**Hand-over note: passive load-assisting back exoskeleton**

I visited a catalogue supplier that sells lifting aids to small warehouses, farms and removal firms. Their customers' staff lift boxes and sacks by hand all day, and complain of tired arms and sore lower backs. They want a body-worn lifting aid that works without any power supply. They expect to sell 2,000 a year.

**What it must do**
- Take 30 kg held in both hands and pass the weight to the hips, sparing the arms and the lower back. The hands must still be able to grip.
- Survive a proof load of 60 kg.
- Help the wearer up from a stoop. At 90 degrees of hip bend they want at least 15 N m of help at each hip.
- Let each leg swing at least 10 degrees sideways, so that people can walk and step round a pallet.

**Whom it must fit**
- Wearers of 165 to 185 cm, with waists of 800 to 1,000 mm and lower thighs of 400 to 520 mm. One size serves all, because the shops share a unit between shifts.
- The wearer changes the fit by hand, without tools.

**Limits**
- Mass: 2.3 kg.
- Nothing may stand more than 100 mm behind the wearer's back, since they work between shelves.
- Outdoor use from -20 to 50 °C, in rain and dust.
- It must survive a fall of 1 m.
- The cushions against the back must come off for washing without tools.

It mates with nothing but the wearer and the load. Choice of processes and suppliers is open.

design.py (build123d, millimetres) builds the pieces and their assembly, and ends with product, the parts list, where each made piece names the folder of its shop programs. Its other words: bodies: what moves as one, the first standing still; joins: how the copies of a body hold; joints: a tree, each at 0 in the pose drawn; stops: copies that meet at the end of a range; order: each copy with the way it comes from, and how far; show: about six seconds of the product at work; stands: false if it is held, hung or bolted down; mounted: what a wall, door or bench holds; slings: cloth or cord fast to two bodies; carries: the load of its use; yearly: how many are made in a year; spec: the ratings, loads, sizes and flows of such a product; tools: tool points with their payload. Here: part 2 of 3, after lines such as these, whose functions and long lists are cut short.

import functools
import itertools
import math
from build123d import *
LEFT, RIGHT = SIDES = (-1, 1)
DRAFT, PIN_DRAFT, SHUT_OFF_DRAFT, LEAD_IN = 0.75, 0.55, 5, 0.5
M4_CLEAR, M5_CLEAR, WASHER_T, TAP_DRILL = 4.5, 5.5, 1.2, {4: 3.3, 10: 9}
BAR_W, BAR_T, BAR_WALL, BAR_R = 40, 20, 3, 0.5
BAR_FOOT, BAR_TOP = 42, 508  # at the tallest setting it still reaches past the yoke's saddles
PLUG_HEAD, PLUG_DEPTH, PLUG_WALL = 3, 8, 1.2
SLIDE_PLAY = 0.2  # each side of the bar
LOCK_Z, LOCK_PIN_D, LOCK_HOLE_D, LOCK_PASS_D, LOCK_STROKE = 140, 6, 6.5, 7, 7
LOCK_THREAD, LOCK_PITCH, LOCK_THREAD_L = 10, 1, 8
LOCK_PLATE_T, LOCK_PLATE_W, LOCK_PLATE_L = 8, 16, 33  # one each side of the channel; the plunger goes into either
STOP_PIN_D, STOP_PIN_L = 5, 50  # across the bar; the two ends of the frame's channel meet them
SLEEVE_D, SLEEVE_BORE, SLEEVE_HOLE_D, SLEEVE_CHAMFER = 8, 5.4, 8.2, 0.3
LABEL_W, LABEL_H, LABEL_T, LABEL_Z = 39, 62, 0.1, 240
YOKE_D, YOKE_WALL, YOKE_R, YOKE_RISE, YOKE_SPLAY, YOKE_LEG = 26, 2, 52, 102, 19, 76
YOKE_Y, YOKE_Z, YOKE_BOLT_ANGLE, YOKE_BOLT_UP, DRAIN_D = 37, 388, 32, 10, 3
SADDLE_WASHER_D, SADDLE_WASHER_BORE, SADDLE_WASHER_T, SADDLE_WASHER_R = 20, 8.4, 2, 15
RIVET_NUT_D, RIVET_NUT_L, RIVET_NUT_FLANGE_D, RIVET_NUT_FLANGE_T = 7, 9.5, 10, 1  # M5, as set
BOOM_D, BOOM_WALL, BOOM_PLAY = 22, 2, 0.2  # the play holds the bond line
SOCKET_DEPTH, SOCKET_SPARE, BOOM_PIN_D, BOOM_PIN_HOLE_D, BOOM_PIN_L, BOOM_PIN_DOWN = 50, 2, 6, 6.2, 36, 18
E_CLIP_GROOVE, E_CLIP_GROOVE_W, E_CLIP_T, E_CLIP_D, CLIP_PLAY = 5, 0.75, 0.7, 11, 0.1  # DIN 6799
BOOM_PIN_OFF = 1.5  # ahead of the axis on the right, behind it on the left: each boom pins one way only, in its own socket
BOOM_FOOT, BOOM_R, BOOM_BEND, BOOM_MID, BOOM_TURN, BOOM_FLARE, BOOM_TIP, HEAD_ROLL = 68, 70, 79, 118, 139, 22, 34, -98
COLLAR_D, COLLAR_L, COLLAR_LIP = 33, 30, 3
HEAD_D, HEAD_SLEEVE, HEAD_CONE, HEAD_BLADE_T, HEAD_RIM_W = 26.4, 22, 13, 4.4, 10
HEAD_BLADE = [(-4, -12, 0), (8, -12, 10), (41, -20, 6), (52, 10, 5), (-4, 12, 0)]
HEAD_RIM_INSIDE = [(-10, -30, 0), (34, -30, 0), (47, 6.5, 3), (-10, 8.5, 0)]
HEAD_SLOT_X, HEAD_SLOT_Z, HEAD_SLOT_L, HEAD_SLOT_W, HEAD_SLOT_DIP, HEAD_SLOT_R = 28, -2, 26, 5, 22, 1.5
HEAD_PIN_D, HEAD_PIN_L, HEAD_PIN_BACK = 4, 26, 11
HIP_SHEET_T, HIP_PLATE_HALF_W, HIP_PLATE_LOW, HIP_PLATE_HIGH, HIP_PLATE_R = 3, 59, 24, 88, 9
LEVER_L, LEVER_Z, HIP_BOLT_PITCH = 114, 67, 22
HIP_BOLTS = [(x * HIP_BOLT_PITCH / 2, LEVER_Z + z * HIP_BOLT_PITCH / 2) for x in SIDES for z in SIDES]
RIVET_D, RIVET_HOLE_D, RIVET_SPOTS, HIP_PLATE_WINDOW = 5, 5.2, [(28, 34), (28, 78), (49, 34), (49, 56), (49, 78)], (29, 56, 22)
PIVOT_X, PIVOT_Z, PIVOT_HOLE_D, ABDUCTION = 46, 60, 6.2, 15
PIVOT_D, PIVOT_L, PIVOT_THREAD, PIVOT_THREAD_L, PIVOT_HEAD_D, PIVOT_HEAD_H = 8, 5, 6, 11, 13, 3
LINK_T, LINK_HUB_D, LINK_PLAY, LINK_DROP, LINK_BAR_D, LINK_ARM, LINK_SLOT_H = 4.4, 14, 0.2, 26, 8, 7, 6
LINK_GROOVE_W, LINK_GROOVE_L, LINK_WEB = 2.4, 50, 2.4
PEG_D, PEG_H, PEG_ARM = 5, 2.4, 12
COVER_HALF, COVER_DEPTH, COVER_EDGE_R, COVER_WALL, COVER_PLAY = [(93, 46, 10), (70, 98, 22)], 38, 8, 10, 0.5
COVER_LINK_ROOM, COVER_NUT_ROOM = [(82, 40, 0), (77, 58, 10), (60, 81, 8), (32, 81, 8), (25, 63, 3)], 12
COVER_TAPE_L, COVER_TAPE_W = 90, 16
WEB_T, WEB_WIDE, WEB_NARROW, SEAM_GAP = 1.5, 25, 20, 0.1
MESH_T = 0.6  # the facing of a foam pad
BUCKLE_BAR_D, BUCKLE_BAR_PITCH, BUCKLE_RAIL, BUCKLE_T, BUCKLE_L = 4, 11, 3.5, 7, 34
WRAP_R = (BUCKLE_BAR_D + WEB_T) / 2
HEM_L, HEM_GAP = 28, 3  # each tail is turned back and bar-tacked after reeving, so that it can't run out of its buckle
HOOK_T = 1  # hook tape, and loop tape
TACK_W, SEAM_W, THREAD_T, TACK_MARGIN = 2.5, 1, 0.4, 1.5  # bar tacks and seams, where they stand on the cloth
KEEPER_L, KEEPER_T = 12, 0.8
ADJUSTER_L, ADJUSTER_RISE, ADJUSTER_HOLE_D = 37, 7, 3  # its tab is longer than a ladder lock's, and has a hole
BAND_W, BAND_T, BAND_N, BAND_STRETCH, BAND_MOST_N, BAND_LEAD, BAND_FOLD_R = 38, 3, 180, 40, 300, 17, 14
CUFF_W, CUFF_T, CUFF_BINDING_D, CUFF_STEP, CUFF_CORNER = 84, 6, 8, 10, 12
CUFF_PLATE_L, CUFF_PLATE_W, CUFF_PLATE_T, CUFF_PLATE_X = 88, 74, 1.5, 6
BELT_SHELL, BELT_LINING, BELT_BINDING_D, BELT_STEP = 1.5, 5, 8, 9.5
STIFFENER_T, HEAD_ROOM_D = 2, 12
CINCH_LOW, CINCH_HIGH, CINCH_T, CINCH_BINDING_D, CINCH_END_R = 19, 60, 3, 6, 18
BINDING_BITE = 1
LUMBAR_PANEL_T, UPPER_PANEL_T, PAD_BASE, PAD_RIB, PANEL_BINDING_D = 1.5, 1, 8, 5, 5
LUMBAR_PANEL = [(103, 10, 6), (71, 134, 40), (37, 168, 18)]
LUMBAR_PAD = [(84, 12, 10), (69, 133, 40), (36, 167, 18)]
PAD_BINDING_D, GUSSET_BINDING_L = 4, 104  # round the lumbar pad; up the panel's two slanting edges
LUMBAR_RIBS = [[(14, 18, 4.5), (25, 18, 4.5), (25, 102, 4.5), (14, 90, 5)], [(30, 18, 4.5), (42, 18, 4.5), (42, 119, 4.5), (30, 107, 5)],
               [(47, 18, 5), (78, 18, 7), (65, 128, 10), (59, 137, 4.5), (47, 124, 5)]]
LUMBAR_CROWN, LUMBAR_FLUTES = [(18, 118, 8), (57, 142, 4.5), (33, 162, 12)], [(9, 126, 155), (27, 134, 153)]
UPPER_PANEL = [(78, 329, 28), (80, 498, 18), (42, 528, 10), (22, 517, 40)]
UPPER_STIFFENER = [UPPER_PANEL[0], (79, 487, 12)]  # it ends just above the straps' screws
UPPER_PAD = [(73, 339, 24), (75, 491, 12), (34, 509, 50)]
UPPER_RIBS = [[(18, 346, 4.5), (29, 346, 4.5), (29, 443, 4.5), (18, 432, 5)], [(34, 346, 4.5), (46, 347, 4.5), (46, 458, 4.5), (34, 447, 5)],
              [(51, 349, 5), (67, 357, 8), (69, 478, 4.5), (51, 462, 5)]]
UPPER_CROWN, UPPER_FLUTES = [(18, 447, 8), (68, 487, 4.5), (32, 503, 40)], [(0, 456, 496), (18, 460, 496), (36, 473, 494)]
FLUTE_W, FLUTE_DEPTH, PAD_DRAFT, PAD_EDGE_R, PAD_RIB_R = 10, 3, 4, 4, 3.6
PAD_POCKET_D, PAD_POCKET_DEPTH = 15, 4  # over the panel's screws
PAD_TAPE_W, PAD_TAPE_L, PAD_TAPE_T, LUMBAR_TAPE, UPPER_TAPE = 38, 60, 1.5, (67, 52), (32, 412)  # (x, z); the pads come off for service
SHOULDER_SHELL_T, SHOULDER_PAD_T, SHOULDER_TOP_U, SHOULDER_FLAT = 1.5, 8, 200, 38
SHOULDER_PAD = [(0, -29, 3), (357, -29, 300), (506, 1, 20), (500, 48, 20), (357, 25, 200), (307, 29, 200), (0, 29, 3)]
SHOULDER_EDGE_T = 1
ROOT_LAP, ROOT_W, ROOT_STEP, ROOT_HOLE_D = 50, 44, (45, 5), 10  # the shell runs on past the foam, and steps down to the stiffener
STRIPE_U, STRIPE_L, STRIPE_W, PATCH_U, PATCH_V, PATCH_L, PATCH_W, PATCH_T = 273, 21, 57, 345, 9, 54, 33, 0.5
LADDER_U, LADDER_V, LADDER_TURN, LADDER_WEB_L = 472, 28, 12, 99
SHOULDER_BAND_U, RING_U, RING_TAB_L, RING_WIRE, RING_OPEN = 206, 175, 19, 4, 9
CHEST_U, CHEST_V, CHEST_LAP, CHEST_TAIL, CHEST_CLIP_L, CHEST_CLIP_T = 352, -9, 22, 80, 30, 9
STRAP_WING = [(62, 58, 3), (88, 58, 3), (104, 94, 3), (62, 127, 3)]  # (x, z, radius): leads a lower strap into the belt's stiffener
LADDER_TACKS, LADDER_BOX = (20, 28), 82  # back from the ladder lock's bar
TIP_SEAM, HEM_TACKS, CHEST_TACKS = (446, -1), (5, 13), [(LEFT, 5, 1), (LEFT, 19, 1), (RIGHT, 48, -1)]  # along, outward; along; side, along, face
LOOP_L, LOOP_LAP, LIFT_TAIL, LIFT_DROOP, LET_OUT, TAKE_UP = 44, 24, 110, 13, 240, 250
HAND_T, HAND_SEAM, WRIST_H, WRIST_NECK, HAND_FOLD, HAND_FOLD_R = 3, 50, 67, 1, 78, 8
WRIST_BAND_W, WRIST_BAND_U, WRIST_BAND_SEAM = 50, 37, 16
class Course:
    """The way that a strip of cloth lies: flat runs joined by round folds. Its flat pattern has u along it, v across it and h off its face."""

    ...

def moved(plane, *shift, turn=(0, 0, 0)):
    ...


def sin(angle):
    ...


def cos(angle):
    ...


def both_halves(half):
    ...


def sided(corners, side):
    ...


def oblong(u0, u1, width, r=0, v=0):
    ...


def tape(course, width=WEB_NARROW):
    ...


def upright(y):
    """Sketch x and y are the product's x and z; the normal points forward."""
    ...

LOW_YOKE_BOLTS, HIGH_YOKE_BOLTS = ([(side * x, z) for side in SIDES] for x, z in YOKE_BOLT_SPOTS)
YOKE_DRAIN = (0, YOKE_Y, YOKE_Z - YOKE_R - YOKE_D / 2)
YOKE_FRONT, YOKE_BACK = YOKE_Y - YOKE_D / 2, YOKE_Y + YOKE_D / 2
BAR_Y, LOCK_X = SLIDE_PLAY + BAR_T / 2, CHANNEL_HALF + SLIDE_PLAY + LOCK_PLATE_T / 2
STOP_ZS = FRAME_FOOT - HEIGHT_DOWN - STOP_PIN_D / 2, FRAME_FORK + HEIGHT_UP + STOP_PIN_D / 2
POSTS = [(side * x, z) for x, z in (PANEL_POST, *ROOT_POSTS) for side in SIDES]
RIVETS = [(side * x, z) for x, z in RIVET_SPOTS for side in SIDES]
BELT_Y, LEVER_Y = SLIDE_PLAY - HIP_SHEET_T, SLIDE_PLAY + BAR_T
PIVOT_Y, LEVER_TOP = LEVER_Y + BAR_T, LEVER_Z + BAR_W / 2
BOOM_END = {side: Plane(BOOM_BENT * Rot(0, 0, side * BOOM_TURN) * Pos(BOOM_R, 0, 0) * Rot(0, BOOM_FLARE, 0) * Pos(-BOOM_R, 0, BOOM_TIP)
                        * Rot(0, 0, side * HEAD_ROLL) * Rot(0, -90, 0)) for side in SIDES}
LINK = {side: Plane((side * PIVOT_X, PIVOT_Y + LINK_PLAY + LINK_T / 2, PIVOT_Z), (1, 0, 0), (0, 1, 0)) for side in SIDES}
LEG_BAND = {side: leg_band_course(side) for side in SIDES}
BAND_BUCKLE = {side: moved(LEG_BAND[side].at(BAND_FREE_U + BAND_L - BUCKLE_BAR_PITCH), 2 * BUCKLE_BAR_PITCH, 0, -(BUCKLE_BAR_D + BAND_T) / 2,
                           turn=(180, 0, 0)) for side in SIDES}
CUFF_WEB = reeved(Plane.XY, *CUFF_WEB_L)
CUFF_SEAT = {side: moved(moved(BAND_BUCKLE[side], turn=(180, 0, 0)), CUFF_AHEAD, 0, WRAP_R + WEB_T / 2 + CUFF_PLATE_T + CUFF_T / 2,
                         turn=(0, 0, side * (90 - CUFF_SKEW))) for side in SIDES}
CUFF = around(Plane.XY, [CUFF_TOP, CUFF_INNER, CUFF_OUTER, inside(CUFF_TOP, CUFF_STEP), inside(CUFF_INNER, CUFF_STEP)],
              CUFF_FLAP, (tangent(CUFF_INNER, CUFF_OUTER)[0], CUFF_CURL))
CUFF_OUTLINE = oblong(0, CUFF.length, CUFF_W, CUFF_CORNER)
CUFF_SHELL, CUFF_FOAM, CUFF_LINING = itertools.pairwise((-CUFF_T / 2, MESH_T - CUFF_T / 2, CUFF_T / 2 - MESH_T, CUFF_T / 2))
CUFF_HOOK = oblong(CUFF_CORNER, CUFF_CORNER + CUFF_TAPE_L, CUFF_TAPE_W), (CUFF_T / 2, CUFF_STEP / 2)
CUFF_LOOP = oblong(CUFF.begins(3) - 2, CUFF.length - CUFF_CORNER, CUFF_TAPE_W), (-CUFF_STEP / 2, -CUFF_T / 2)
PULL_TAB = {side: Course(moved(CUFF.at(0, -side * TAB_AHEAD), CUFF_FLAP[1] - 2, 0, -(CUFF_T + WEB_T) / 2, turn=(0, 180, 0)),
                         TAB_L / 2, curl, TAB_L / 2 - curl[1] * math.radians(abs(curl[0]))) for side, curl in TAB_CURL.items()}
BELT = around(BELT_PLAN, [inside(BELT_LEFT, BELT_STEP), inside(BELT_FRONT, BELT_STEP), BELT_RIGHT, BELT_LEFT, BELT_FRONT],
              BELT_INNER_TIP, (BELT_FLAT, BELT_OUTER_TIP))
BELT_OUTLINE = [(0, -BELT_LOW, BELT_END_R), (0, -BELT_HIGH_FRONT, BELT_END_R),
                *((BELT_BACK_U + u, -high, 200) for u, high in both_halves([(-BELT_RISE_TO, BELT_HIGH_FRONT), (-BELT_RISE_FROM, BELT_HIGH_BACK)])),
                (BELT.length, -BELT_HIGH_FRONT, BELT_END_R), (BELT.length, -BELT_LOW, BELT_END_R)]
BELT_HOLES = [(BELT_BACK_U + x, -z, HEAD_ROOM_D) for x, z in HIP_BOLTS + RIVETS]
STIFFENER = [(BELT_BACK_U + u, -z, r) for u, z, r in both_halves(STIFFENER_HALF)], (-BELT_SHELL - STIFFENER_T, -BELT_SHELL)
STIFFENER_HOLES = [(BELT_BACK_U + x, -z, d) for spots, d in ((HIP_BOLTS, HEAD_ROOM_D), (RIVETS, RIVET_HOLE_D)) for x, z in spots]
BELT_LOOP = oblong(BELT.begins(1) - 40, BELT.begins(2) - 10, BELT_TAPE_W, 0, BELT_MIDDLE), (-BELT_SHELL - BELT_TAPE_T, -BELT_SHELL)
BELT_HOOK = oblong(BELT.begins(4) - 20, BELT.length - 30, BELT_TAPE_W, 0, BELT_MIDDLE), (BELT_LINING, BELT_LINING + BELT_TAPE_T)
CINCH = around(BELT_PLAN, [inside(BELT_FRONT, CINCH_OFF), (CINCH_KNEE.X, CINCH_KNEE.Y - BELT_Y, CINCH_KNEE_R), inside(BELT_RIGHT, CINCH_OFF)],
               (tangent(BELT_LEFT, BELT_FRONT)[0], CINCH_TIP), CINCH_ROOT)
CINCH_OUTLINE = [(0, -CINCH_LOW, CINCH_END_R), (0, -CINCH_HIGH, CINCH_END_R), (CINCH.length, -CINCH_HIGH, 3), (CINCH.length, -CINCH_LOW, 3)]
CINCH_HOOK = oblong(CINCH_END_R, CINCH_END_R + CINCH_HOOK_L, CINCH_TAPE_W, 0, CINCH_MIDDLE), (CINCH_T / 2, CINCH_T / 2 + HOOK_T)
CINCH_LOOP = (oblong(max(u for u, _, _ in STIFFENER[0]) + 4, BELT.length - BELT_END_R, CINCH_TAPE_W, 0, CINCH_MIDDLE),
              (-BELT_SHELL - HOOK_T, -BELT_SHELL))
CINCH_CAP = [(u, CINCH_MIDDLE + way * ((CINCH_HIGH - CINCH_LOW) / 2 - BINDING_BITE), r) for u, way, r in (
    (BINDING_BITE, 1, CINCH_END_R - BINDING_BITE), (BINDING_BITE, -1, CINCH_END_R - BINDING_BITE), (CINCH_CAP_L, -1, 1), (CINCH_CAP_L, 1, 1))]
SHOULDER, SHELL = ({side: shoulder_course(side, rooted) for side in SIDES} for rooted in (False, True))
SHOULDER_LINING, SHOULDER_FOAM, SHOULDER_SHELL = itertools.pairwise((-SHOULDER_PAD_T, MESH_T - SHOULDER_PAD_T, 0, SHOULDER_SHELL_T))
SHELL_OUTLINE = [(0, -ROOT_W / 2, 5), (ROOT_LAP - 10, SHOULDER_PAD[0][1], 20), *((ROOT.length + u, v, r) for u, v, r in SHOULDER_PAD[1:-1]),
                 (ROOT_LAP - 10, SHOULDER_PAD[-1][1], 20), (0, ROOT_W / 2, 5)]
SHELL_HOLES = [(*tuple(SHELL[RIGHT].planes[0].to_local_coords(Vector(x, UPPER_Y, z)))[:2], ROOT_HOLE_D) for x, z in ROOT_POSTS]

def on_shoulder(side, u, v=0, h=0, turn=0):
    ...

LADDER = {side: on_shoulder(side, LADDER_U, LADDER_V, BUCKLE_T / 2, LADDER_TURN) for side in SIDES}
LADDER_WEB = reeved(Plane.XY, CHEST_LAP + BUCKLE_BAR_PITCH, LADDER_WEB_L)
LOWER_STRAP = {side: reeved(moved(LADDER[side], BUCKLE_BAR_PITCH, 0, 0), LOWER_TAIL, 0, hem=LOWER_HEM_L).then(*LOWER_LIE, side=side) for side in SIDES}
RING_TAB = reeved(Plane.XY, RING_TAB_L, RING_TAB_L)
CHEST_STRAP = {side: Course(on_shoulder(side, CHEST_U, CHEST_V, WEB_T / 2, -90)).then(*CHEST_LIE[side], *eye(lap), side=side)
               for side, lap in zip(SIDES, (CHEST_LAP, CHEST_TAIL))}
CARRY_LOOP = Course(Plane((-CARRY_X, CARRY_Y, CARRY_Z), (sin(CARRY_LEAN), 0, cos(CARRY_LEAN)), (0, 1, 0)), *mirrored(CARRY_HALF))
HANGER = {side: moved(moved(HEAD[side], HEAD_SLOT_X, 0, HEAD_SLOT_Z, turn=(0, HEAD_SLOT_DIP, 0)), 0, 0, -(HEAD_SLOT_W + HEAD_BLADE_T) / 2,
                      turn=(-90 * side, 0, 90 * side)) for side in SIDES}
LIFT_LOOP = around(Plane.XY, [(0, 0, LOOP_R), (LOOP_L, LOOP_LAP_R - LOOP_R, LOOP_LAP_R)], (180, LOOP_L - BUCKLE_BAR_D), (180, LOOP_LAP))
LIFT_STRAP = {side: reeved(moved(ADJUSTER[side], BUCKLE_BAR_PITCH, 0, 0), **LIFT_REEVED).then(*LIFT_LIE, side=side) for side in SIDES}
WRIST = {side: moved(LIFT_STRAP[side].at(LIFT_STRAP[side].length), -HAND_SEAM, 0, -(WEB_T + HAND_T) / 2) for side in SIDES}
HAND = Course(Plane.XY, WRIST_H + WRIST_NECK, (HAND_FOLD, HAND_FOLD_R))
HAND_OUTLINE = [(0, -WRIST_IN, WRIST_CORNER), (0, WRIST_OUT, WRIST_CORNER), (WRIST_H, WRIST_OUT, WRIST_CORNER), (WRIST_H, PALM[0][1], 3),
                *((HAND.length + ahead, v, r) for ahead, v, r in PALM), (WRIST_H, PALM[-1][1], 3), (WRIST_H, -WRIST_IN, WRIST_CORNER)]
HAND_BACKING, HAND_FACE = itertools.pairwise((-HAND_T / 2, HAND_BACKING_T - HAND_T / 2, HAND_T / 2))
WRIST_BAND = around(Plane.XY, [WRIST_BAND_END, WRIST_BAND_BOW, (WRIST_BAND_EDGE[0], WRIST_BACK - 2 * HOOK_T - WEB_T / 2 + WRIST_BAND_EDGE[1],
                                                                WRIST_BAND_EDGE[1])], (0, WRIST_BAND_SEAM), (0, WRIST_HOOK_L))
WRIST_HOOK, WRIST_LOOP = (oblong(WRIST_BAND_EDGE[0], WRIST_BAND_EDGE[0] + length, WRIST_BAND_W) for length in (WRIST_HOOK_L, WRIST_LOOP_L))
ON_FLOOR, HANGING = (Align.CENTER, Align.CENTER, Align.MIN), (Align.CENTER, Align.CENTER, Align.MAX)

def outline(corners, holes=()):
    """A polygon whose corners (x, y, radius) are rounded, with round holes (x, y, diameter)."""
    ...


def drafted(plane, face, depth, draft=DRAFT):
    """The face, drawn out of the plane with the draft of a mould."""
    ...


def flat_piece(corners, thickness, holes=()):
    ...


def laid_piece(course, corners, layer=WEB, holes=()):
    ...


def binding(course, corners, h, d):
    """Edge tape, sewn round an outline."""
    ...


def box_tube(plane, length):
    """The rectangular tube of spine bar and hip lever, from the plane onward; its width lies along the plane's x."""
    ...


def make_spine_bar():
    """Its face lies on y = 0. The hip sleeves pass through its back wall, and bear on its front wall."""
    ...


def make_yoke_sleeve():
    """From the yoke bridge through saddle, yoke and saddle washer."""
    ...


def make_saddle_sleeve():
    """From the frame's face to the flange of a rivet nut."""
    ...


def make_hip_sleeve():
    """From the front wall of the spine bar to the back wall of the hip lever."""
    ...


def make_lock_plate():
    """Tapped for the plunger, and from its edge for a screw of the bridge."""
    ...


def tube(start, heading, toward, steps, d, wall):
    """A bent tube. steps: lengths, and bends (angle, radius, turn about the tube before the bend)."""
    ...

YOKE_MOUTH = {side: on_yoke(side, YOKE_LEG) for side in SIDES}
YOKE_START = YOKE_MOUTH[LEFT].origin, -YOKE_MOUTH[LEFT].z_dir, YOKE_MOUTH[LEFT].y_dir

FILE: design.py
YOKE_STEPS = [YOKE_LEG, (YOKE_SPLAY, YOKE_R, 180), YOKE_RISE, (180, YOKE_R, 180), YOKE_RISE, (YOKE_SPLAY, YOKE_R, 180), YOKE_LEG]
# The lock pin runs across, where the boom's bending stress is least; its z points outward.
BOOM_PIN = {side: moved(YOKE_MOUTH[side], side * BOOM_PIN_OFF, 0, -BOOM_PIN_DOWN, turn=(-90 * side, 0, 0)) for side in SIDES}
BOOM_START = (0, 0, 0), (0, 0, 1), (1, 0, 0)
BOOM_STEPS = {side: [BOOM_FOOT, (BOOM_BEND, BOOM_R, 0), BOOM_MID, (BOOM_FLARE, BOOM_R, side * BOOM_TURN), BOOM_TIP] for side in SIDES}


def yoke_stock(wall=0):
    return tube(*YOKE_START, YOKE_STEPS, YOKE_D, wall)


def make_yoke():
    """Two sleeved bolts hold its bow between the frame's saddles and saddle washers; two screws hold its legs on the saddle ribs."""
    with BuildPart() as yoke:
        add(yoke_stock(YOKE_WALL))
        for side in SIDES:
            with Locations(YOKE_MOUTH[side]):
                Hole((BOOM_D + BOOM_PLAY) / 2, SOCKET_DEPTH + SOCKET_SPARE)
            with Locations(BOOM_PIN[side]):
                Cylinder(BOOM_PIN_HOLE_D / 2, 2 * YOKE_D, mode=Mode.SUBTRACT)
        with Locations(upright(YOKE_Y)), Locations(*LOW_YOKE_BOLTS):
            Cylinder(SLEEVE_HOLE_D / 2, 2 * YOKE_D, mode=Mode.SUBTRACT)
        with Locations(upright(YOKE_FRONT)), Locations(*HIGH_YOKE_BOLTS):
            Hole(RIVET_NUT_D / 2, YOKE_D / 2)
        with Locations(YOKE_DRAIN):
            Cylinder(DRAIN_D / 2, YOKE_D, mode=Mode.SUBTRACT)
    return yoke.part


def make_boom(side):
    """Bent forward over the shoulder, then outward."""
    with BuildPart() as boom:
        add(tube(*BOOM_START, BOOM_STEPS[side], BOOM_D, BOOM_WALL))
        with Locations((side * BOOM_PIN_OFF, 0, SOCKET_DEPTH - BOOM_PIN_DOWN)):
            Cylinder(BOOM_PIN_HOLE_D / 2, 2 * BOOM_D, rotation=(90, 0, 0), mode=Mode.SUBTRACT)
        with Locations(BOOM_END[side]), Locations((-HEAD_PIN_BACK, 0, 0)):
            Cylinder(HEAD_PIN_D / 2, 2 * BOOM_D, rotation=(90, 0, 0), mode=Mode.SUBTRACT)
    return boom.part


def make_left_boom():
    return make_boom(LEFT)


def make_right_boom():
    return make_boom(RIGHT)


def collar_moulding():
    lean, bore, lip = COLLAR_L * math.tan(math.radians(DRAFT)), YOKE_D / 2 + 0.1, BOOM_D / 2 + 0.3
    return turned((bore + lean, -COLLAR_L, 0.5), (COLLAR_D / 2, -COLLAR_L), (COLLAR_D / 2 - lean, COLLAR_LIP, 3),
                  (lip, COLLAR_LIP), (lip + 0.1, 0), (bore, 0))


def make_socket_collar():
    """Slips over the yoke's mouth at z = 0, and keeps the boom off its edge."""
    with BuildPart() as collar:
        add(collar_moulding())
        with Locations((0, BOOM_PIN_OFF, -BOOM_PIN_DOWN)):
            Cylinder(BOOM_PIN_HOLE_D / 2, 2 * COLLAR_D, rotation=(0, 90, 0), mode=Mode.SUBTRACT)
    return collar.part


def head_socket(past=0):
    """The room of the boom in its head, and the cored cone ahead of it."""
    bore, lean = (BOOM_D + BOOM_PLAY) / 2, math.tan(math.radians(DRAFT))
    corners = [(-HEAD_SLEEVE - past, 0), (-HEAD_SLEEVE - past, bore + (HEAD_SLEEVE + past) * lean), (0, bore),
               (0, bore - BOOM_WALL), (HEAD_CONE - 4, 3), (HEAD_CONE - 4, 0)]
    return revolve(outline([(*c, 0) for c in corners]), Axis.X, mode=Mode.PRIVATE)


@functools.cache
def make_boom_head():
    """The boom ends at x = 0; the blade lies in the XZ plane, which is the mould's parting."""
    slot = Pos(HEAD_SLOT_X, HEAD_SLOT_Z) * Rot(0, 0, -HEAD_SLOT_DIP) * SlotOverall(HEAD_SLOT_L, HEAD_SLOT_W)
    with BuildPart() as head:
        add(drafted(Plane.XZ, outline(HEAD_BLADE), HEAD_RIM_W / 2, 2))
        add(drafted(Plane.XZ.offset(HEAD_BLADE_T / 2), outline(HEAD_RIM_INSIDE), HEAD_RIM_W / 2, -10), mode=Mode.SUBTRACT)
        add(drafted(Plane.XZ, slot.face(), HEAD_RIM_W / 2, -8), mode=Mode.SUBTRACT)
        fillet(head.faces().filter_by(Plane.XZ).sort_by(Axis.Y)[1].inner_wires()[0].edges(), HEAD_SLOT_R)
        mirror(about=Plane.XZ)
        revolve(outline([(-HEAD_SLEEVE, 0, 0), (-HEAD_SLEEVE, HEAD_D / 2, 0.8), (2, HEAD_D / 2, 12), (HEAD_CONE, 4, 3), (HEAD_CONE, 0, 0)]), Axis.X)
        add(head_socket(), mode=Mode.SUBTRACT)
        with Locations((-HEAD_PIN_BACK, 0, 0)):
            Cylinder(HEAD_PIN_D / 2, 2 * HEAD_D, rotation=(90, 0, 0), mode=Mode.SUBTRACT)
    return head.part


# ---------------------------------------------------------------- hip plate, lever and band links
HIP_PLATE = [(x, z, HIP_PLATE_R) for x, z in both_halves([(HIP_PLATE_HALF_W, HIP_PLATE_LOW), (HIP_PLATE_HALF_W, HIP_PLATE_HIGH)])]
HIP_PLATE_HOLES = [*((x, z, M5_CLEAR) for x, z in HIP_BOLTS), *((x, z, RIVET_HOLE_D) for x, z in RIVETS), *both_halves([HIP_PLATE_WINDOW])]
# The rim of a hole above each pivot ends the swing of the link's peg.
PEG_HOLE_D = round(PEG_D + 2 * PEG_ARM * sin(ABDUCTION), 1)
LEVER_BACK_HOLES = [*((x, z, M5_CLEAR) for x, z in HIP_BOLTS),
                    *both_halves([(PIVOT_X, PIVOT_Z, PIVOT_HOLE_D), (PIVOT_X, PIVOT_Z + PEG_ARM * cos(ABDUCTION), PEG_HOLE_D)])]


def make_hip_plate():
    """Bolted to the spine bar, it spreads the load over ten rivets in the belt's stiffener."""
    return flat_piece(HIP_PLATE, HIP_SHEET_T, HIP_PLATE_HOLES)


def make_hip_lever():
    """A closed beam that holds the leg bands off the back, so that their pull rights the spine. Its face lies on y = 0."""
    with BuildPart() as lever:
        add(box_tube(Plane((-LEVER_L / 2, BAR_T / 2, LEVER_Z), (0, 0, 1), (1, 0, 0)), LEVER_L))
        with Locations(upright(0)), Locations(*HIP_BOLTS):
            Hole(SLEEVE_HOLE_D / 2, BAR_WALL)
        for x, z, d in LEVER_BACK_HOLES:
            with Locations(upright(BAR_T - BAR_WALL)), Locations((x, z)):
                Hole(d / 2, BAR_WALL)
    return lever.part


COVER_TAPE = oblong(-COVER_TAPE_L / 2, COVER_TAPE_L / 2, COVER_TAPE_W)


def cover_body():
    with BuildPart(mode=Mode.PRIVATE) as body:
        extrude(outline(both_halves(COVER_HALF)), COVER_DEPTH, taper=PAD_DRAFT)
        fillet(body.faces().sort_by(Axis.Z)[-1].edges(), COVER_EDGE_R)
    return body.part


def make_hip_cover():
    """A foam cushion over the lever's back, top and ends. Its open side lies on z = 0; it pulls off its hook tape for service."""
    lever_room = both_halves([(LEVER_L / 2 + COVER_PLAY, COVER_LINK_ROOM[0][1], 0), (LEVER_L / 2 + COVER_PLAY, LEVER_TOP + PAD_TAPE_T, 0)])
    floor, nuts = COVER_DEPTH - COVER_WALL, (HIP_BOLT_PITCH + COVER_NUT_ROOM) / 2
    with BuildPart() as cover:
        add(cover_body())
        add(drafted(Plane.XY.offset(BAR_T - COVER_PLAY), outline(lever_room), COVER_PLAY - BAR_T, DRAFT), mode=Mode.SUBTRACT)
        for room in (both_halves(COVER_LINK_ROOM), oblong(-nuts, nuts, COVER_NUT_ROOM, 5, HIP_BOLTS[-1][1])):
            add(drafted(Plane.XY.offset(floor), outline(room), -floor, DRAFT), mode=Mode.SUBTRACT)
    return cover.part


def make_cover_hook_tape():
    return flat_piece(COVER_TAPE, PAD_TAPE_T)


LINK_SLOT_HALF = BAND_W / 2 + 1
LINK_HALF_W = LINK_SLOT_HALF + LINK_ARM
LINK_SLOT_TOP = LINK_DROP - LINK_BAR_D / 2 - LINK_SLOT_H


@functools.cache
def make_band_link():
    """It swings on a shoulder screw, and the band's eye turns on its round bar. The mould parts at z = 0."""
    r, hub_top = LINK_BAR_D / 2, PIVOT_L - 2 * LINK_PLAY - LINK_T / 2
    plate = outline(both_halves([(LINK_ARM, -PEG_ARM - PEG_D, 6), (LINK_HALF_W, LINK_SLOT_TOP - 3, 10), (LINK_HALF_W, LINK_DROP + 2, 3)]))
    slot = outline(oblong(-LINK_SLOT_HALF, LINK_SLOT_HALF, LINK_DROP - LINK_SLOT_TOP, 1.5, (LINK_DROP + LINK_SLOT_TOP) / 2))
    with BuildPart() as link:
        add(drafted(Plane.XY, plate, LINK_T / 2, 2))
        add(drafted(Plane.XY, slot, LINK_T, -SHUT_OFF_DRAFT), mode=Mode.SUBTRACT)
        mirror(about=Plane.XY)
        revolve(outline([(x, LINK_DROP + up, round_) for x, up, round_ in both_halves([(LINK_HALF_W + 1, 0, 0), (LINK_HALF_W + 1, r, 3)])]),
                Axis((0, LINK_DROP, 0), (1, 0, 0)))
        # the bar is cored from both sides
        for face in (Plane.XY, Plane.XY.rotated((0, 180, 0))):
            with BuildSketch(face.offset(LINK_WEB / 2)):
                with Locations((0, LINK_DROP)):
                    SlotOverall(LINK_GROOVE_L, LINK_GROOVE_W)
            extrude(amount=r, taper=-2, mode=Mode.SUBTRACT)
        for spot, d, height in (((0, 0), LINK_HUB_D, hub_top), ((0, -PEG_ARM), PEG_D, -LINK_T / 2 - PEG_H)):
            with BuildSketch():
                with Locations(spot):
                    Circle(d / 2)
            extrude(amount=height, taper=DRAFT)
        with BuildSketch():
            Circle((PIVOT_D + LINK_PLAY) / 2)
        extrude(amount=hub_top, both=True, taper=-PIN_DRAFT, mode=Mode.SUBTRACT)
    return link.part


# ---------------------------------------------------------------- pads and panels
def moulded_pad(half, ribs, crown, flutes, pockets):
    """Mesh-faced foam: a base on z = 0, a fluted crown, and ribs each side of the backbone."""
    cushions = [both_halves(crown), *([(side * x, z, r) for x, z, r in rib] for rib in ribs for side in SIDES)]
    with BuildPart() as pad:
        extrude(outline(both_halves(half)), PAD_BASE, taper=PAD_DRAFT)
        fillet(pad.faces().sort_by(Axis.Z)[-1].edges(), PAD_EDGE_R)
        for corners in cushions:
            cushion = drafted(Plane.XY.offset(PAD_BASE - PAD_EDGE_R), outline(corners), PAD_RIB + PAD_EDGE_R, PAD_DRAFT)
            add(cushion.fillet(PAD_RIB_R, cushion.faces().sort_by(Axis.Z)[-1].edges()))
        for x, low, high in {(side * x, low, high) for x, low, high in flutes for side in SIDES}:
            with BuildSketch(Plane.XY.offset(PAD_BASE + PAD_RIB)):
                with Locations((x, (low + high) / 2)):
                    SlotOverall(high - low, FLUTE_W, 90)
            extrude(amount=-FLUTE_DEPTH, taper=25, mode=Mode.SUBTRACT)
        for spot in pockets:
            with Locations(spot):
                Cone(PAD_POCKET_D / 2, PAD_POCKET_D / 2 - 1, PAD_POCKET_DEPTH, align=ON_FLOOR, mode=Mode.SUBTRACT)
    return pad.part


def make_upper_pad():
    return moulded_pad(UPPER_PAD, UPPER_RIBS, UPPER_CROWN, UPPER_FLUTES, POSTS)


def make_lumbar_pad():
    return moulded_pad(LUMBAR_PAD, LUMBAR_RIBS, LUMBAR_CROWN, LUMBAR_FLUTES, [])


UPPER_PANEL_HOLES, UPPER_STIFFENER_HOLES = ([(x, z, d) for x, z in POSTS] for d in (PAD_POCKET_D, M4_CLEAR))
PAD_TAPE = oblong(-PAD_TAPE_L / 2, PAD_TAPE_L / 2, PAD_TAPE_W)


def make_upper_stiffener():
    return flat_piece(both_halves(UPPER_STIFFENER), STIFFENER_T, UPPER_STIFFENER_HOLES)


def make_upper_panel():
    return flat_piece(both_halves(UPPER_PANEL), UPPER_PANEL_T, UPPER_PANEL_HOLES)


def make_lumbar_panel():
    return flat_piece(both_halves(LUMBAR_PANEL), LUMBAR_PANEL_T)


def make_pad_hook_tape():
    return flat_piece(PAD_TAPE, PAD_TAPE_T)


def make_upper_binding():
    return binding(Course(Plane.XY), both_halves(UPPER_PANEL), PANEL_BINDING_D / 2, PANEL_BINDING_D)


def make_lumbar_binding():
    return binding(Course(Plane.XY), both_halves(LUMBAR_PAD), PAD_BINDING_D / 2, PAD_BINDING_D)


def make_gusset_binding():
    return turned((0, 0), (PANEL_BINDING_D / 2, 0, 2), (PANEL_BINDING_D / 2, GUSSET_BINDING_L, 2), (0, GUSSET_BINDING_L))


def gusset_edge(side):
    """On the lumbar panel, where the binding of a slanting edge begins; z runs up that edge."""
    foot, top = (Vector(side * x, z, PANEL_BINDING_D / 2) for x, z, _ in LUMBAR_PANEL[:2])
    return Plane(foot, (0, 0, 1), top - foot).location * Pos(0, side * (PANEL_BINDING_D / 2 - BINDING_BITE), PANEL_BINDING_D)


# ---------------------------------------------------------------- belt
def make_belt_stiffener():
    return laid_piece(BELT, *STIFFENER, STIFFENER_HOLES)


def make_belt_shell():
    return laid_piece(BELT, BELT_OUTLINE, (-BELT_SHELL, 0), BELT_HOLES)


def make_belt_lining():
    return laid_piece(BELT, BELT_OUTLINE, (0, BELT_LINING), BELT_HOLES)


def make_belt_binding():
    return binding(BELT, BELT_OUTLINE, (BELT_LINING - BELT_SHELL) / 2, BELT_BINDING_D)


def make_belt_hook_tape():
    return laid_piece(BELT, *BELT_HOOK)


def make_belt_loop_tape():
    return laid_piece(BELT, *BELT_LOOP)


def make_cinch_band():
    return laid_piece(CINCH, CINCH_OUTLINE, (-CINCH_T / 2, CINCH_T / 2))


def make_cinch_cap():
    return flat_piece(CINCH_CAP, MESH_T)


def make_cinch_hook_tape():
    return laid_piece(CINCH, *CINCH_HOOK)


def make_cinch_loop_tape():
    return laid_piece(BELT, *CINCH_LOOP)


def make_cinch_binding():
    return binding(CINCH, CINCH_OUTLINE, (CINCH_T - CINCH_BINDING_D) / 2, CINCH_BINDING_D)


# ---------------------------------------------------------------- shoulder harness
STRIPE, PATCH = oblong(-STRIPE_L / 2, STRIPE_L / 2, STRIPE_W, 1), oblong(-PATCH_L / 2, PATCH_L / 2, PATCH_W, 1)
SHOULDER_BAND = oblong(-STRIPE_W / 2, STRIPE_W / 2, WEB_WIDE)


def make_left_shoulder_shell():
    return laid_piece(SHELL[LEFT], sided(SHELL_OUTLINE, LEFT), SHOULDER_SHELL, sided(SHELL_HOLES, LEFT))


def make_right_shoulder_shell():
    return laid_piece(SHELL[RIGHT], SHELL_OUTLINE, SHOULDER_SHELL, SHELL_HOLES)


def make_left_shoulder_foam():
    return laid_piece(SHOULDER[LEFT], sided(SHOULDER_PAD, LEFT), SHOULDER_FOAM)


def make_right_shoulder_foam():
    return laid_piece(SHOULDER[RIGHT], SHOULDER_PAD, SHOULDER_FOAM)


def make_left_shoulder_lining():
    return laid_piece(SHOULDER[LEFT], sided(SHOULDER_PAD, LEFT), SHOULDER_LINING)


def make_right_shoulder_lining():
    return laid_piece(SHOULDER[RIGHT], SHOULDER_PAD, SHOULDER_LINING)


def shoulder_binding(side):
    """Tape that closes the pad's edge, stitched through shell, foam and lining."""
    # Its two laps on the pad's faces are left out
    pad = outline(sided(SHOULDER_PAD, side))
    rim = Face(pad.outer_wire().offset_2d(SHOULDER_EDGE_T)) - pad - outline(oblong(-ROOT_W, 2 * SHOULDER_PAD[0][2], 2 * ROOT_W))
    with BuildPart() as edge:
        add(SHOULDER[side].layer(rim, -SHOULDER_PAD_T, SHOULDER_SHELL_T))
    return edge.part


def make_left_shoulder_binding():
    return shoulder_binding(LEFT)


def make_right_shoulder_binding():
    return shoulder_binding(RIGHT)


def make_reflective_stripe():
    return flat_piece(STRIPE, PATCH_T)


def make_reflective_patch():
    return flat_piece(PATCH, PATCH_T)


def make_shoulder_band():
    return flat_piece(SHOULDER_BAND, WEB_T)


def make_ring_tab():
    return laid_piece(RING_TAB, tape(RING_TAB))


def make_ladder_webbing():
    return laid_piece(LADDER_WEB, tape(LADDER_WEB, WEB_WIDE))


def make_left_lower_strap():
    return laid_piece(LOWER_STRAP[LEFT], tape(LOWER_STRAP[LEFT], WEB_WIDE))


def make_right_lower_strap():
    return laid_piece(LOWER_STRAP[RIGHT], tape(LOWER_STRAP[RIGHT], WEB_WIDE))


def make_left_chest_strap():
    return laid_piece(CHEST_STRAP[LEFT], tape(CHEST_STRAP[LEFT]))

def make_right_chest_strap():
    return laid_piece(CHEST_STRAP[RIGHT], tape(CHEST_STRAP[RIGHT]))


def make_strap_wing():
    """The left one is the same piece, turned over."""
    return flat_piece(STRAP_WING, WEB_T)


def make_carry_loop():
    return laid_piece(CARRY_LOOP, tape(CARRY_LOOP))


# ---------------------------------------------------------------- arms
def make_lift_loop():
    return laid_piece(LIFT_LOOP, tape(LIFT_LOOP))


def make_left_lift_strap():
    return laid_piece(LIFT_STRAP[LEFT], tape(LIFT_STRAP[LEFT]))


def make_right_lift_strap():
    return laid_piece(LIFT_STRAP[RIGHT], tape(LIFT_STRAP[RIGHT]))


def make_left_hand_piece():
    return laid_piece(HAND, sided(HAND_OUTLINE, LEFT), HAND_FACE)


def make_right_hand_piece():
    return laid_piece(HAND, HAND_OUTLINE, HAND_FACE)


def make_left_hand_backing():
    return laid_piece(HAND, sided(HAND_OUTLINE, LEFT), HAND_BACKING)


def make_right_hand_backing():
    return laid_piece(HAND, HAND_OUTLINE, HAND_BACKING)


def make_wrist_hook_tape():
    return flat_piece(WRIST_HOOK, HOOK_T)


def make_wrist_loop_tape():
    return flat_piece(WRIST_LOOP, HOOK_T)


def make_wrist_band():
    return laid_piece(WRIST_BAND, tape(WRIST_BAND, WRIST_BAND_W))


# ---------------------------------------------------------------- legs
CUFF_PLATE = oblong(-CUFF_PLATE_L / 2, CUFF_PLATE_L / 2, CUFF_PLATE_W, 10, 0)


def make_left_leg_band():
    return laid_piece(LEG_BAND[LEFT], tape(LEG_BAND[LEFT], BAND_W), (-BAND_T / 2, BAND_T / 2))


def make_right_leg_band():
    return laid_piece(LEG_BAND[RIGHT], tape(LEG_BAND[RIGHT], BAND_W), (-BAND_T / 2, BAND_T / 2))


def make_cuff_webbing():
    return laid_piece(CUFF_WEB, tape(CUFF_WEB, BAND_W))


def make_thigh_cuff():
    return laid_piece(CUFF, CUFF_OUTLINE, CUFF_SHELL)


def make_cuff_foam():
    return laid_piece(CUFF, CUFF_OUTLINE, CUFF_FOAM)


def make_cuff_lining():
    return laid_piece(CUFF, CUFF_OUTLINE, CUFF_LINING)


def make_cuff_binding():
    return binding(CUFF, CUFF_OUTLINE, 0, CUFF_BINDING_D)


def make_cuff_hook_tape():
    return laid_piece(CUFF, *CUFF_HOOK)


def make_cuff_loop_tape():
    return laid_piece(CUFF, *CUFF_LOOP)


def make_cuff_stiffener():
    return flat_piece(CUFF_PLATE, CUFF_PLATE_T)


def make_left_pull_tab():
    return laid_piece(PULL_TAB[LEFT], tape(PULL_TAB[LEFT]))


def make_right_pull_tab():
    return laid_piece(PULL_TAB[RIGHT], tape(PULL_TAB[RIGHT]))


# ---------------------------------------------------------------- bought parts
def turned(*corners):
    """A round part from its half section (radius, z, corner radius)."""
    with BuildPart() as part:
        revolve(Plane.XZ.location * outline([(*c, 0)[:3] for c in corners]), Axis.Z)
    return part.part


def ring(bore, outside, height):
    return turned((bore / 2, 0), (outside / 2, 0), (outside / 2, height), (bore / 2, height))


def screw(d, length, head_d, head_h, key, domed=True):
    crown = [(head_d / 2, head_h * 0.15), (head_d * 0.38, head_h * 0.75, head_h), (key * 0.64, head_h)] if domed else [(head_d / 2, head_h, 0.5)]
    with BuildPart() as part:
        add(turned((0, -length), (d * 0.38, -length), (d / 2, d * 0.12 - length), (d / 2, 0), (head_d / 2, 0), *crown, (0, head_h)))
        with BuildSketch(Plane.XY.offset(head_h)):
            RegularPolygon(key / 2, 6, major_radius=False)
        extrude(amount=-head_h / 2, mode=Mode.SUBTRACT)
    return part.part


def make_button_screw(d, length):
    return screw(d, length, 1.9 * d, 0.55 * d, {4: 2.5, 5: 3}[d])


def make_bar_plug():
    """A ribbed insert, whose head bears on z = 0."""
    with BuildPart() as plug:  # its ribs are left out
        with BuildSketch():
            RectangleRounded(BAR_W, BAR_T, 2)
        extrude(amount=PLUG_HEAD)
        fillet(plug.faces().sort_by(Axis.Z)[-1].edges(), 1.8)
        Box(BAR_W - 2 * BAR_WALL, BAR_T - 2 * BAR_WALL, PLUG_DEPTH, align=HANGING)
        with Locations((0, 0, PLUG_HEAD / 2)):
            Box(BAR_W - 2 * (BAR_WALL + PLUG_WALL), BAR_T - 2 * (BAR_WALL + PLUG_WALL), BAR_T, align=HANGING, mode=Mode.SUBTRACT)
    return plug.part


def make_rivet_nut():
    """As set in the yoke's wall; its flange bears on z = 0."""
    r, flange, grip = RIVET_NUT_D / 2, RIVET_NUT_FLANGE_D / 2, YOKE_WALL + 0.9
    return turned((2.5, RIVET_NUT_FLANGE_T), (flange, RIVET_NUT_FLANGE_T), (flange, 0), (r, 0), (r, -grip), (r + 1, -grip, 0.5),
                  (r + 1, -grip - 1.4, 0.5), (r, -grip - 1.4), (r, -RIVET_NUT_L), (2.5, -RIVET_NUT_L))


def make_pivot_screw():
    """Its shoulder bears on z = 0."""
    with BuildPart() as part:
        with Locations((0, 0, PIVOT_L)):
            add(screw(PIVOT_THREAD, PIVOT_L + PIVOT_THREAD_L, PIVOT_HEAD_D, PIVOT_HEAD_H, 4, domed=False))
        Cylinder(PIVOT_D / 2, PIVOT_L, align=ON_FLOOR)
    return part.part


def make_lock_nut(d):
    flats, hexagon, height = {5: (8, 4.7, 6.2), 6: (10, 5.2, 7)}[d]
    with BuildPart() as nut:
        with BuildSketch():
            RegularPolygon(flats / 2, 6, major_radius=False)
        extrude(amount=hexagon)
        add(turned((0, 0), (flats * 0.47, 0), (flats * 0.47, height, 1), (0, height)))
        Hole(d / 2)
    return nut.part


def make_rivet():
    """As set, with its grip below z = 0."""
    r, rim, dome, grip = RIVET_D / 2, 0.875 * RIVET_D, 0.6 * RIVET_D, HIP_SHEET_T + STIFFENER_T
    return turned((0, -grip - dome), (rim, -grip - dome, 0.95 * dome), (rim, -grip), (r, -grip),
                  (r, 0), (rim, 0), (rim, dome, 0.95 * dome), (0, dome))


def make_tapping_screw():
    return turned((0, -16), (0.4, -16), (2.1, -12.6), (2.1, 0), (4, 0), (4, 2, 1), (2.6, 3.5), (0, 3.5))


def make_saddle_washer():
    """The crown of a tube along y bears on z = 0."""
    with BuildPart() as washer:
        with Locations((0, 0, -SADDLE_WASHER_D / 4)):
            add(ring(SADDLE_WASHER_BORE, SADDLE_WASHER_D, SADDLE_WASHER_D / 4 + SADDLE_WASHER_T))
        with Locations((0, 0, -SADDLE_WASHER_R)):
            Cylinder(SADDLE_WASHER_R, 2 * SADDLE_WASHER_D, rotation=(90, 0, 0), mode=Mode.SUBTRACT)
    return washer.part


def make_e_clip():
    with BuildPart() as clip:
        with BuildSketch():
            Circle(E_CLIP_D / 2)
            Circle(E_CLIP_GROOVE / 2, mode=Mode.SUBTRACT)
            Rectangle(E_CLIP_D, 0.85 * E_CLIP_GROOVE, align=(Align.MIN, Align.CENTER), mode=Mode.SUBTRACT)
        extrude(amount=E_CLIP_T)
    return clip.part


def make_plunger_body():
    """A short indexing plunger; its hexagon bears on z = 0."""
    with BuildPart() as body:
        with BuildSketch():
            RegularPolygon(6, 6, major_radius=False)
        extrude(amount=4)
        Cylinder(LOCK_THREAD / 2, 14, align=ON_FLOOR)
        Cylinder(LOCK_THREAD / 2, LOCK_THREAD_L, align=HANGING)
        Cylinder(LOCK_PIN_D / 2 + 0.05, 40, mode=Mode.SUBTRACT)
    return body.part


def make_plunger_pin():
    tip = -LOCK_THREAD_L - LOCK_STROKE
    return turned((0, tip), (LOCK_PIN_D / 2 - 0.5, tip), (LOCK_PIN_D / 2, tip + 0.5), (LOCK_PIN_D / 2, 14), (5.2, 14), (5.2, 6),
                  (8, 6), (8, 12, 3), (12.5, 15, 1), (12.5, 19, 2), (0, 20))


def make_boom_lock_pin():
    """A clevis pin. Its head bears on z = 0; its groove stands just beyond the collar."""
    r, neck, groove = BOOM_PIN_D / 2, E_CLIP_GROOVE / 2, -COLLAR_D - CLIP_PLAY
    return turned((0, -BOOM_PIN_L), (r - LEAD_IN, -BOOM_PIN_L), (r, LEAD_IN - BOOM_PIN_L), (r, groove - E_CLIP_GROOVE_W),
                  (neck, groove - E_CLIP_GROOVE_W), (neck, groove), (r, groove), (r, 0), (5, 0), (5, 2, 0.5), (0, 2))


def buckle_frame(width, length, bars):
    """Two rails along x, and round bars (x, z) between them, for webbing of that width."""
    with BuildPart(mode=Mode.PRIVATE) as frame:
        with BuildSketch(Plane.XZ.offset(width / 2 + 0.75)):
            with Locations((length / 2 - BUCKLE_T / 2, 0)):
                SlotOverall(length, BUCKLE_T)
        extrude(amount=BUCKLE_RAIL)
        fillet(frame.faces().sort_by(Axis.Y)[0].edges(), 1.5)
        mirror(about=Plane.XZ)
        with Locations(*((x, 0, z) for x, z in bars)):
            Cylinder(BUCKLE_BAR_D / 2, width + BUCKLE_RAIL, rotation=(90, 0, 0))
    return frame.part


def make_ladder_lock(width, thickness=WEB_T, tab=BUCKLE_L, rise=3, tab_hole=0):
    """The strap is reeved round the middle bar; the third pinches its tail, and the tab lifts it."""
    pinch = thickness + SEAM_GAP - BUCKLE_BAR_D / 2
    with BuildPart() as lock:
        add(buckle_frame(width, BUCKLE_L, [(0, 0), (BUCKLE_BAR_PITCH, 0)]))
        with BuildSketch(Plane.XZ):
            add(outline([(2 * BUCKLE_BAR_PITCH - 1, pinch, 1), (2 * BUCKLE_BAR_PITCH + 4, pinch, 3), (tab, pinch + rise, 1),
                         (tab, pinch + rise + 2.5, 1), (2 * BUCKLE_BAR_PITCH - 1, pinch + 3.5, 1)]))
        extrude(amount=(width + BUCKLE_RAIL) / 2, both=True)
        if tab_hole:
            with Locations((tab - 1.5 * tab_hole, 0)):
                Hole(tab_hole / 2)
    return lock.part


def make_keeper(height):
    """An elastic loop round plies of narrow webbing that run along x; the first ply's middle lies on z = 0."""
    with BuildPart() as keeper:
        with BuildSketch(Plane.YZ):
            with Locations((0, (height - WEB_T) / 2)):
                RectangleRounded(WEB_NARROW + 2 * KEEPER_T, height + 2 * KEEPER_T, 1.5 * KEEPER_T)
                Rectangle(WEB_NARROW, height, mode=Mode.SUBTRACT)
        extrude(amount=KEEPER_L / 2, both=True)
    return keeper.part


def make_bar_tack(width):
    """Across webbing of that width, which runs along x."""
    return flat_piece(oblong(-TACK_W / 2, TACK_W / 2, width - 2 * TACK_MARGIN, 1), THREAD_T)


def make_box_stitch():
    """A crossed box on wide webbing."""
    size = WEB_WIDE - 2 * TACK_MARGIN
    with BuildPart() as box:
        with BuildSketch():
            Rectangle(size, size)
            Rectangle(size - 2 * SEAM_W, size - 2 * SEAM_W, mode=Mode.SUBTRACT)
            for side in SIDES:
                Rectangle((size - SEAM_W) / cos(45), SEAM_W, rotation=side * 45)
        extrude(amount=THREAD_T)
    return box.part


def make_cuff_seam():
    """The stitching of the hook tape, on the cuff's outside."""
    tape_ = outline(CUFF_HOOK[0])
    with BuildPart() as seam:
        add(CUFF.layer(tape_ - Face(tape_.outer_wire().offset_2d(-SEAM_W)), -CUFF_T / 2 - THREAD_T, -CUFF_T / 2))
    return seam.part


def make_shoulder_ring():
    path = Pos(-(RING_OPEN + RING_WIRE) / 2, 0) * RectangleRounded(RING_OPEN + RING_WIRE, WEB_WIDE + 2 * RING_WIRE, 6).wire()
    with BuildPart() as loop:
        with BuildSketch(Plane(path @ 0, z_dir=path % 0)):
            Circle(RING_WIRE / 2)
        sweep(path=path)
    return loop.part


def make_chest_socket():
    """The female half of a side-release buckle."""
    with BuildPart() as socket:
        with Locations((6, 0, 0)):
            Box(CHEST_CLIP_L - 6, WEB_NARROW + 8, CHEST_CLIP_T, align=(Align.MIN, Align.CENTER, Align.CENTER))
        fillet(socket.edges().filter_by(Axis.X), 3)
        with Locations((8, 0, 0)):
            Box(CHEST_CLIP_L, WEB_NARROW + 4, CHEST_CLIP_T - 3.4, align=(Align.MIN, Align.CENTER, Align.CENTER), mode=Mode.SUBTRACT)
        with Locations(*((CHEST_CLIP_L / 2 + 2, side * (WEB_NARROW / 2 + 6)) for side in SIDES)):
            Cylinder(7, CHEST_CLIP_T, mode=Mode.SUBTRACT)
        add(buckle_frame(WEB_NARROW, 12, [(0, 0)]))
    return socket.part


def make_chest_plug():
    """The male half: a guide between two sprung prongs, and a second bar that pinches the strap's tail."""
    with BuildPart() as plug:
        with BuildSketch():
            add(outline(oblong(6, 10, WEB_NARROW + 6, 1)))
            add(outline(oblong(9, CHEST_CLIP_L - 4, 4, 1.5)))
            for side in SIDES:
                add(outline(sided([(9, 8, 0), (CHEST_CLIP_L, 7, 1), (CHEST_CLIP_L - 6, 14, 3), (CHEST_CLIP_L - 12, 13, 0.5),
                                   (CHEST_CLIP_L - 12, 10.5, 0), (9, 11, 0)], side)))
        extrude(amount=2.5, both=True)
        with Locations((-BUCKLE_BAR_PITCH - 2, 0, 0)):
            add(buckle_frame(WEB_NARROW, BUCKLE_BAR_PITCH + 15, [(2, WEB_T - SEAM_GAP), (BUCKLE_BAR_PITCH + 2, 0)]))
    return plug.part


def make_label():
    return flat_piece(oblong(-LABEL_W / 2, LABEL_W / 2, LABEL_H, 2, LABEL_Z), LABEL_T)


# ---------------------------------------------------------------- assembly
def front(y, x=0, z=0):
    """z points forward."""
    return upright(y).location * Pos(x, z)


def rear(y, x=0, z=0):
    """z points backward."""
    return front(y, x, z) * Rot(180, 0, 0)


WRIST_BAND_SEAT = {side: WRIST[side].location * Location((WRIST_BAND_U, 0, (HAND_T + WEB_T) / 2), (0, 0, side * 90)) for side in SIDES}


def on_face(course, u, face=1):
    """On webbing, with z off the face toward +h or -h."""
    return course.at(u, 0, face * WEB_T / 2).location * Rot(90 - 90 * face, 0, 0)


# Stitching that shows: (place, side, the piece that it lies on)
BOXES = [(LADDER[side].location * Pos(-LADDER_BOX, 0, WEB_T / 2 - WRAP_R), side, "Ladder webbing") for side in SIDES]
WIDE_TACKS = [*((LADDER[side].location * Pos(-x, 0, 1.5 * WEB_T + SEAM_GAP - WRAP_R), side, "Ladder webbing") for side in SIDES for x in LADDER_TACKS),
              *((on_face(LOWER_STRAP[side], u), side, "Lower strap") for side in SIDES for u in HEM_TACKS)]
NARROW_TACKS = [*((HANGER[side].location * on_face(LIFT_LOOP, LIFT_LOOP.begins(1) - LOOP_LAP + TACK_W, -1), side, "Lift loop") for side in SIDES),
                *((on_shoulder(side, *TIP_SEAM, turn=LADDER_TURN).location, side, "Shoulder shell") for side in SIDES),
                *((on_face(CHEST_STRAP[side], u, face), side, "Chest strap") for side, u, face in CHEST_TACKS)]
WING_SEAT = {LEFT: front(BELT_Y) * Rot(0, 180, 0), RIGHT: front(BELT_Y + WEB_T)}
PLUNGER_SEAT = Plane.YZ.offset(LOCK_X + LOCK_PLATE_T / 2).location * Pos(BAR_Y, LOCK_Z)

if __name__ == "__main__":
    hip_bolt, yoke_screw, lock_screw = (make_button_screw(*size) for size in ((5, 50), (5, 35), (4, 12)))
    yoke_bolt = screw(5, 65, 8.5, 5, 4, domed=False)
    hip_sleeve, yoke_sleeve, saddle_sleeve, rivet_nut = make_hip_sleeve(), make_yoke_sleeve(), make_saddle_sleeve(), make_rivet_nut()
    bar_plug, stop_pin, lock_plate = make_bar_plug(), ring(3.4, STOP_PIN_D, STOP_PIN_L), make_lock_plate()
    tapping_screw, pivot_screw, lock_nut, pivot_nut = make_tapping_screw(), make_pivot_screw(), make_lock_nut(5), make_lock_nut(PIVOT_THREAD)
    rivet, saddle_washer, large_washer, panel_washer = make_rivet(), make_saddle_washer(), ring(5.3, 15, WASHER_T), ring(4.3, 12, 1)
    collar, head, head_pin = make_socket_collar(), make_boom_head(), ring(2.4, HEAD_PIN_D, HEAD_PIN_L)
    boom_pin, boom_clip, link = make_boom_lock_pin(), make_e_clip(), make_band_link()
    stripe, patch, shoulder_band, pad_tape = make_reflective_stripe(), make_reflective_patch(), make_shoulder_band(), make_pad_hook_tape()
    ring_tab, shoulder_ring, lift_loop = make_ring_tab(), make_shoulder_ring(), make_lift_loop()
    wrist_band, wrist_hook, wrist_loop = make_wrist_band(), make_wrist_hook_tape(), make_wrist_loop_tape()
    ladder_lock, band_buckle = make_ladder_lock(WEB_WIDE), make_ladder_lock(BAND_W, BAND_T)
    adjuster = make_ladder_lock(WEB_NARROW, WEB_T, ADJUSTER_L, ADJUSTER_RISE, ADJUSTER_HOLE_D)
    strap_wing, gusset_binding, tail_keeper = make_strap_wing(), make_gusset_binding(), make_keeper(HEM_GAP + 3 * WEB_T + SEAM_GAP)
    wide_tack, narrow_tack, box_stitch, cuff_seam = make_bar_tack(WEB_WIDE), make_bar_tack(WEB_NARROW), make_box_stitch(), make_cuff_seam()
    cuff, cuff_foam, cuff_lining, cuff_binding = make_thigh_cuff(), make_cuff_foam(), make_cuff_lining(), make_cuff_binding()
    cuff_hook, cuff_loop, cuff_stiffener = make_cuff_hook_tape(), make_cuff_loop_tape(), make_cuff_stiffener()
    ladder_webbing, cuff_webbing = make_ladder_webbing(), make_cuff_webbing()
    assembly = Compound(children=[
        Pos(0, SLIDE_PLAY, 0) * make_spine_bar(),  # Spine bar-1
        *[Location((0, BAR_Y, z), (turn, 0, 0)) * bar_plug for z, turn in ((BAR_FOOT, 180), (BAR_TOP, 0))],  # Bar plug
        *[Location((-STOP_PIN_L / 2, BAR_Y, z), (0, 90, 0)) * stop_pin for z in STOP_ZS],  # Stop pin
        front(SLIDE_PLAY) * make_hip_plate(),  # Hip plate-1
        Pos(0, LEVER_Y, 0) * make_hip_lever(),  # Hip lever-1
        *[rear(SLIDE_PLAY + BAR_WALL, x, z) * hip_sleeve for x, z in HIP_BOLTS],  # Hip sleeve
        *[front(BELT_Y, x, z) * hip_bolt for x, z in HIP_BOLTS],  # Hip bolt
        *[rear(PIVOT_Y, x, z) * lock_nut for x, z in HIP_BOLTS],  # Hip nut
        Pos(0, LEVER_Y + BAR_T / 2, LEVER_TOP) * make_cover_hook_tape(),  # Cover hook tape-1
        front(LEVER_Y + COVER_PLAY) * Rot(0, 180, 0) * make_hip_cover(),  # Hip cover-1
        front(SLIDE_PLAY) * make_label(),  # Label-1
        *[LINK[side].location * link for side in SIDES],  # Band link
        *[rear(PIVOT_Y, side * PIVOT_X, PIVOT_Z) * pivot_screw for side in SIDES],  # Pivot screw
        *[front(PIVOT_Y - BAR_WALL, side * PIVOT_X, PIVOT_Z) * pivot_nut for side in SIDES],  # Pivot nut
        Location() * make_left_leg_band(),  # Left leg band-1
        Location() * make_right_leg_band(),  # Right leg band-1
        *[BAND_BUCKLE[side].location * Rot(0, 0, 180) * band_buckle for side in SIDES],  # Band buckle
        *[BAND_BUCKLE[side].location * cuff_webbing for side in SIDES],  # Cuff webbing
        *[CUFF_SEAT[side].location * Pos(CUFF_PLATE_X, 0, -CUFF_T / 2 - CUFF_PLATE_T) * cuff_stiffener for side in SIDES],  # Cuff stiffener
        *[CUFF_SEAT[side].location * cuff for side in SIDES],  # Thigh cuff
        *[CUFF_SEAT[side].location * cuff_foam for side in SIDES],  # Cuff foam
        *[CUFF_SEAT[side].location * cuff_lining for side in SIDES],  # Cuff lining
        *[CUFF_SEAT[side].location * cuff_binding for side in SIDES],  # Cuff binding
        *[CUFF_SEAT[side].location * cuff_hook for side in SIDES],  # Cuff hook tape
        *[CUFF_SEAT[side].location * cuff_loop for side in SIDES],  # Cuff loop tape
        *[CUFF_SEAT[side].location * cuff_seam for side in SIDES],  # Cuff seam
        CUFF_SEAT[LEFT].location * make_left_pull_tab(),  # Left pull tab-1
        CUFF_SEAT[RIGHT].location * make_right_pull_tab(),  # Right pull tab-1
        Location() * make_belt_stiffener(),  # Belt stiffener-1
        *[rear(SLIDE_PLAY, x, z) * rivet for x, z in RIVETS],  # Belt rivet
        *[WING_SEAT[side] * strap_wing for side in SIDES],  # Strap wing
        Location() * make_belt_shell(),  # Belt shell-1
        Location() * make_belt_lining(),  # Belt lining-1
        Location() * make_belt_binding(),  # Belt binding-1
        Location() * make_belt_hook_tape(),  # Belt hook tape-1
        Location() * make_belt_loop_tape(),  # Belt loop tape-1
        Location() * make_cinch_band(),  # Cinch band-1
        Location() * make_cinch_binding(),  # Cinch binding-1
        CINCH.planes[0].location * Pos(0, 0, -CINCH_T / 2 - MESH_T) * make_cinch_cap(),  # Cinch cap-1
        Location() * make_cinch_hook_tape(),  # Cinch hook tape-1
        Location() * make_cinch_loop_tape(),  # Cinch loop tape-1
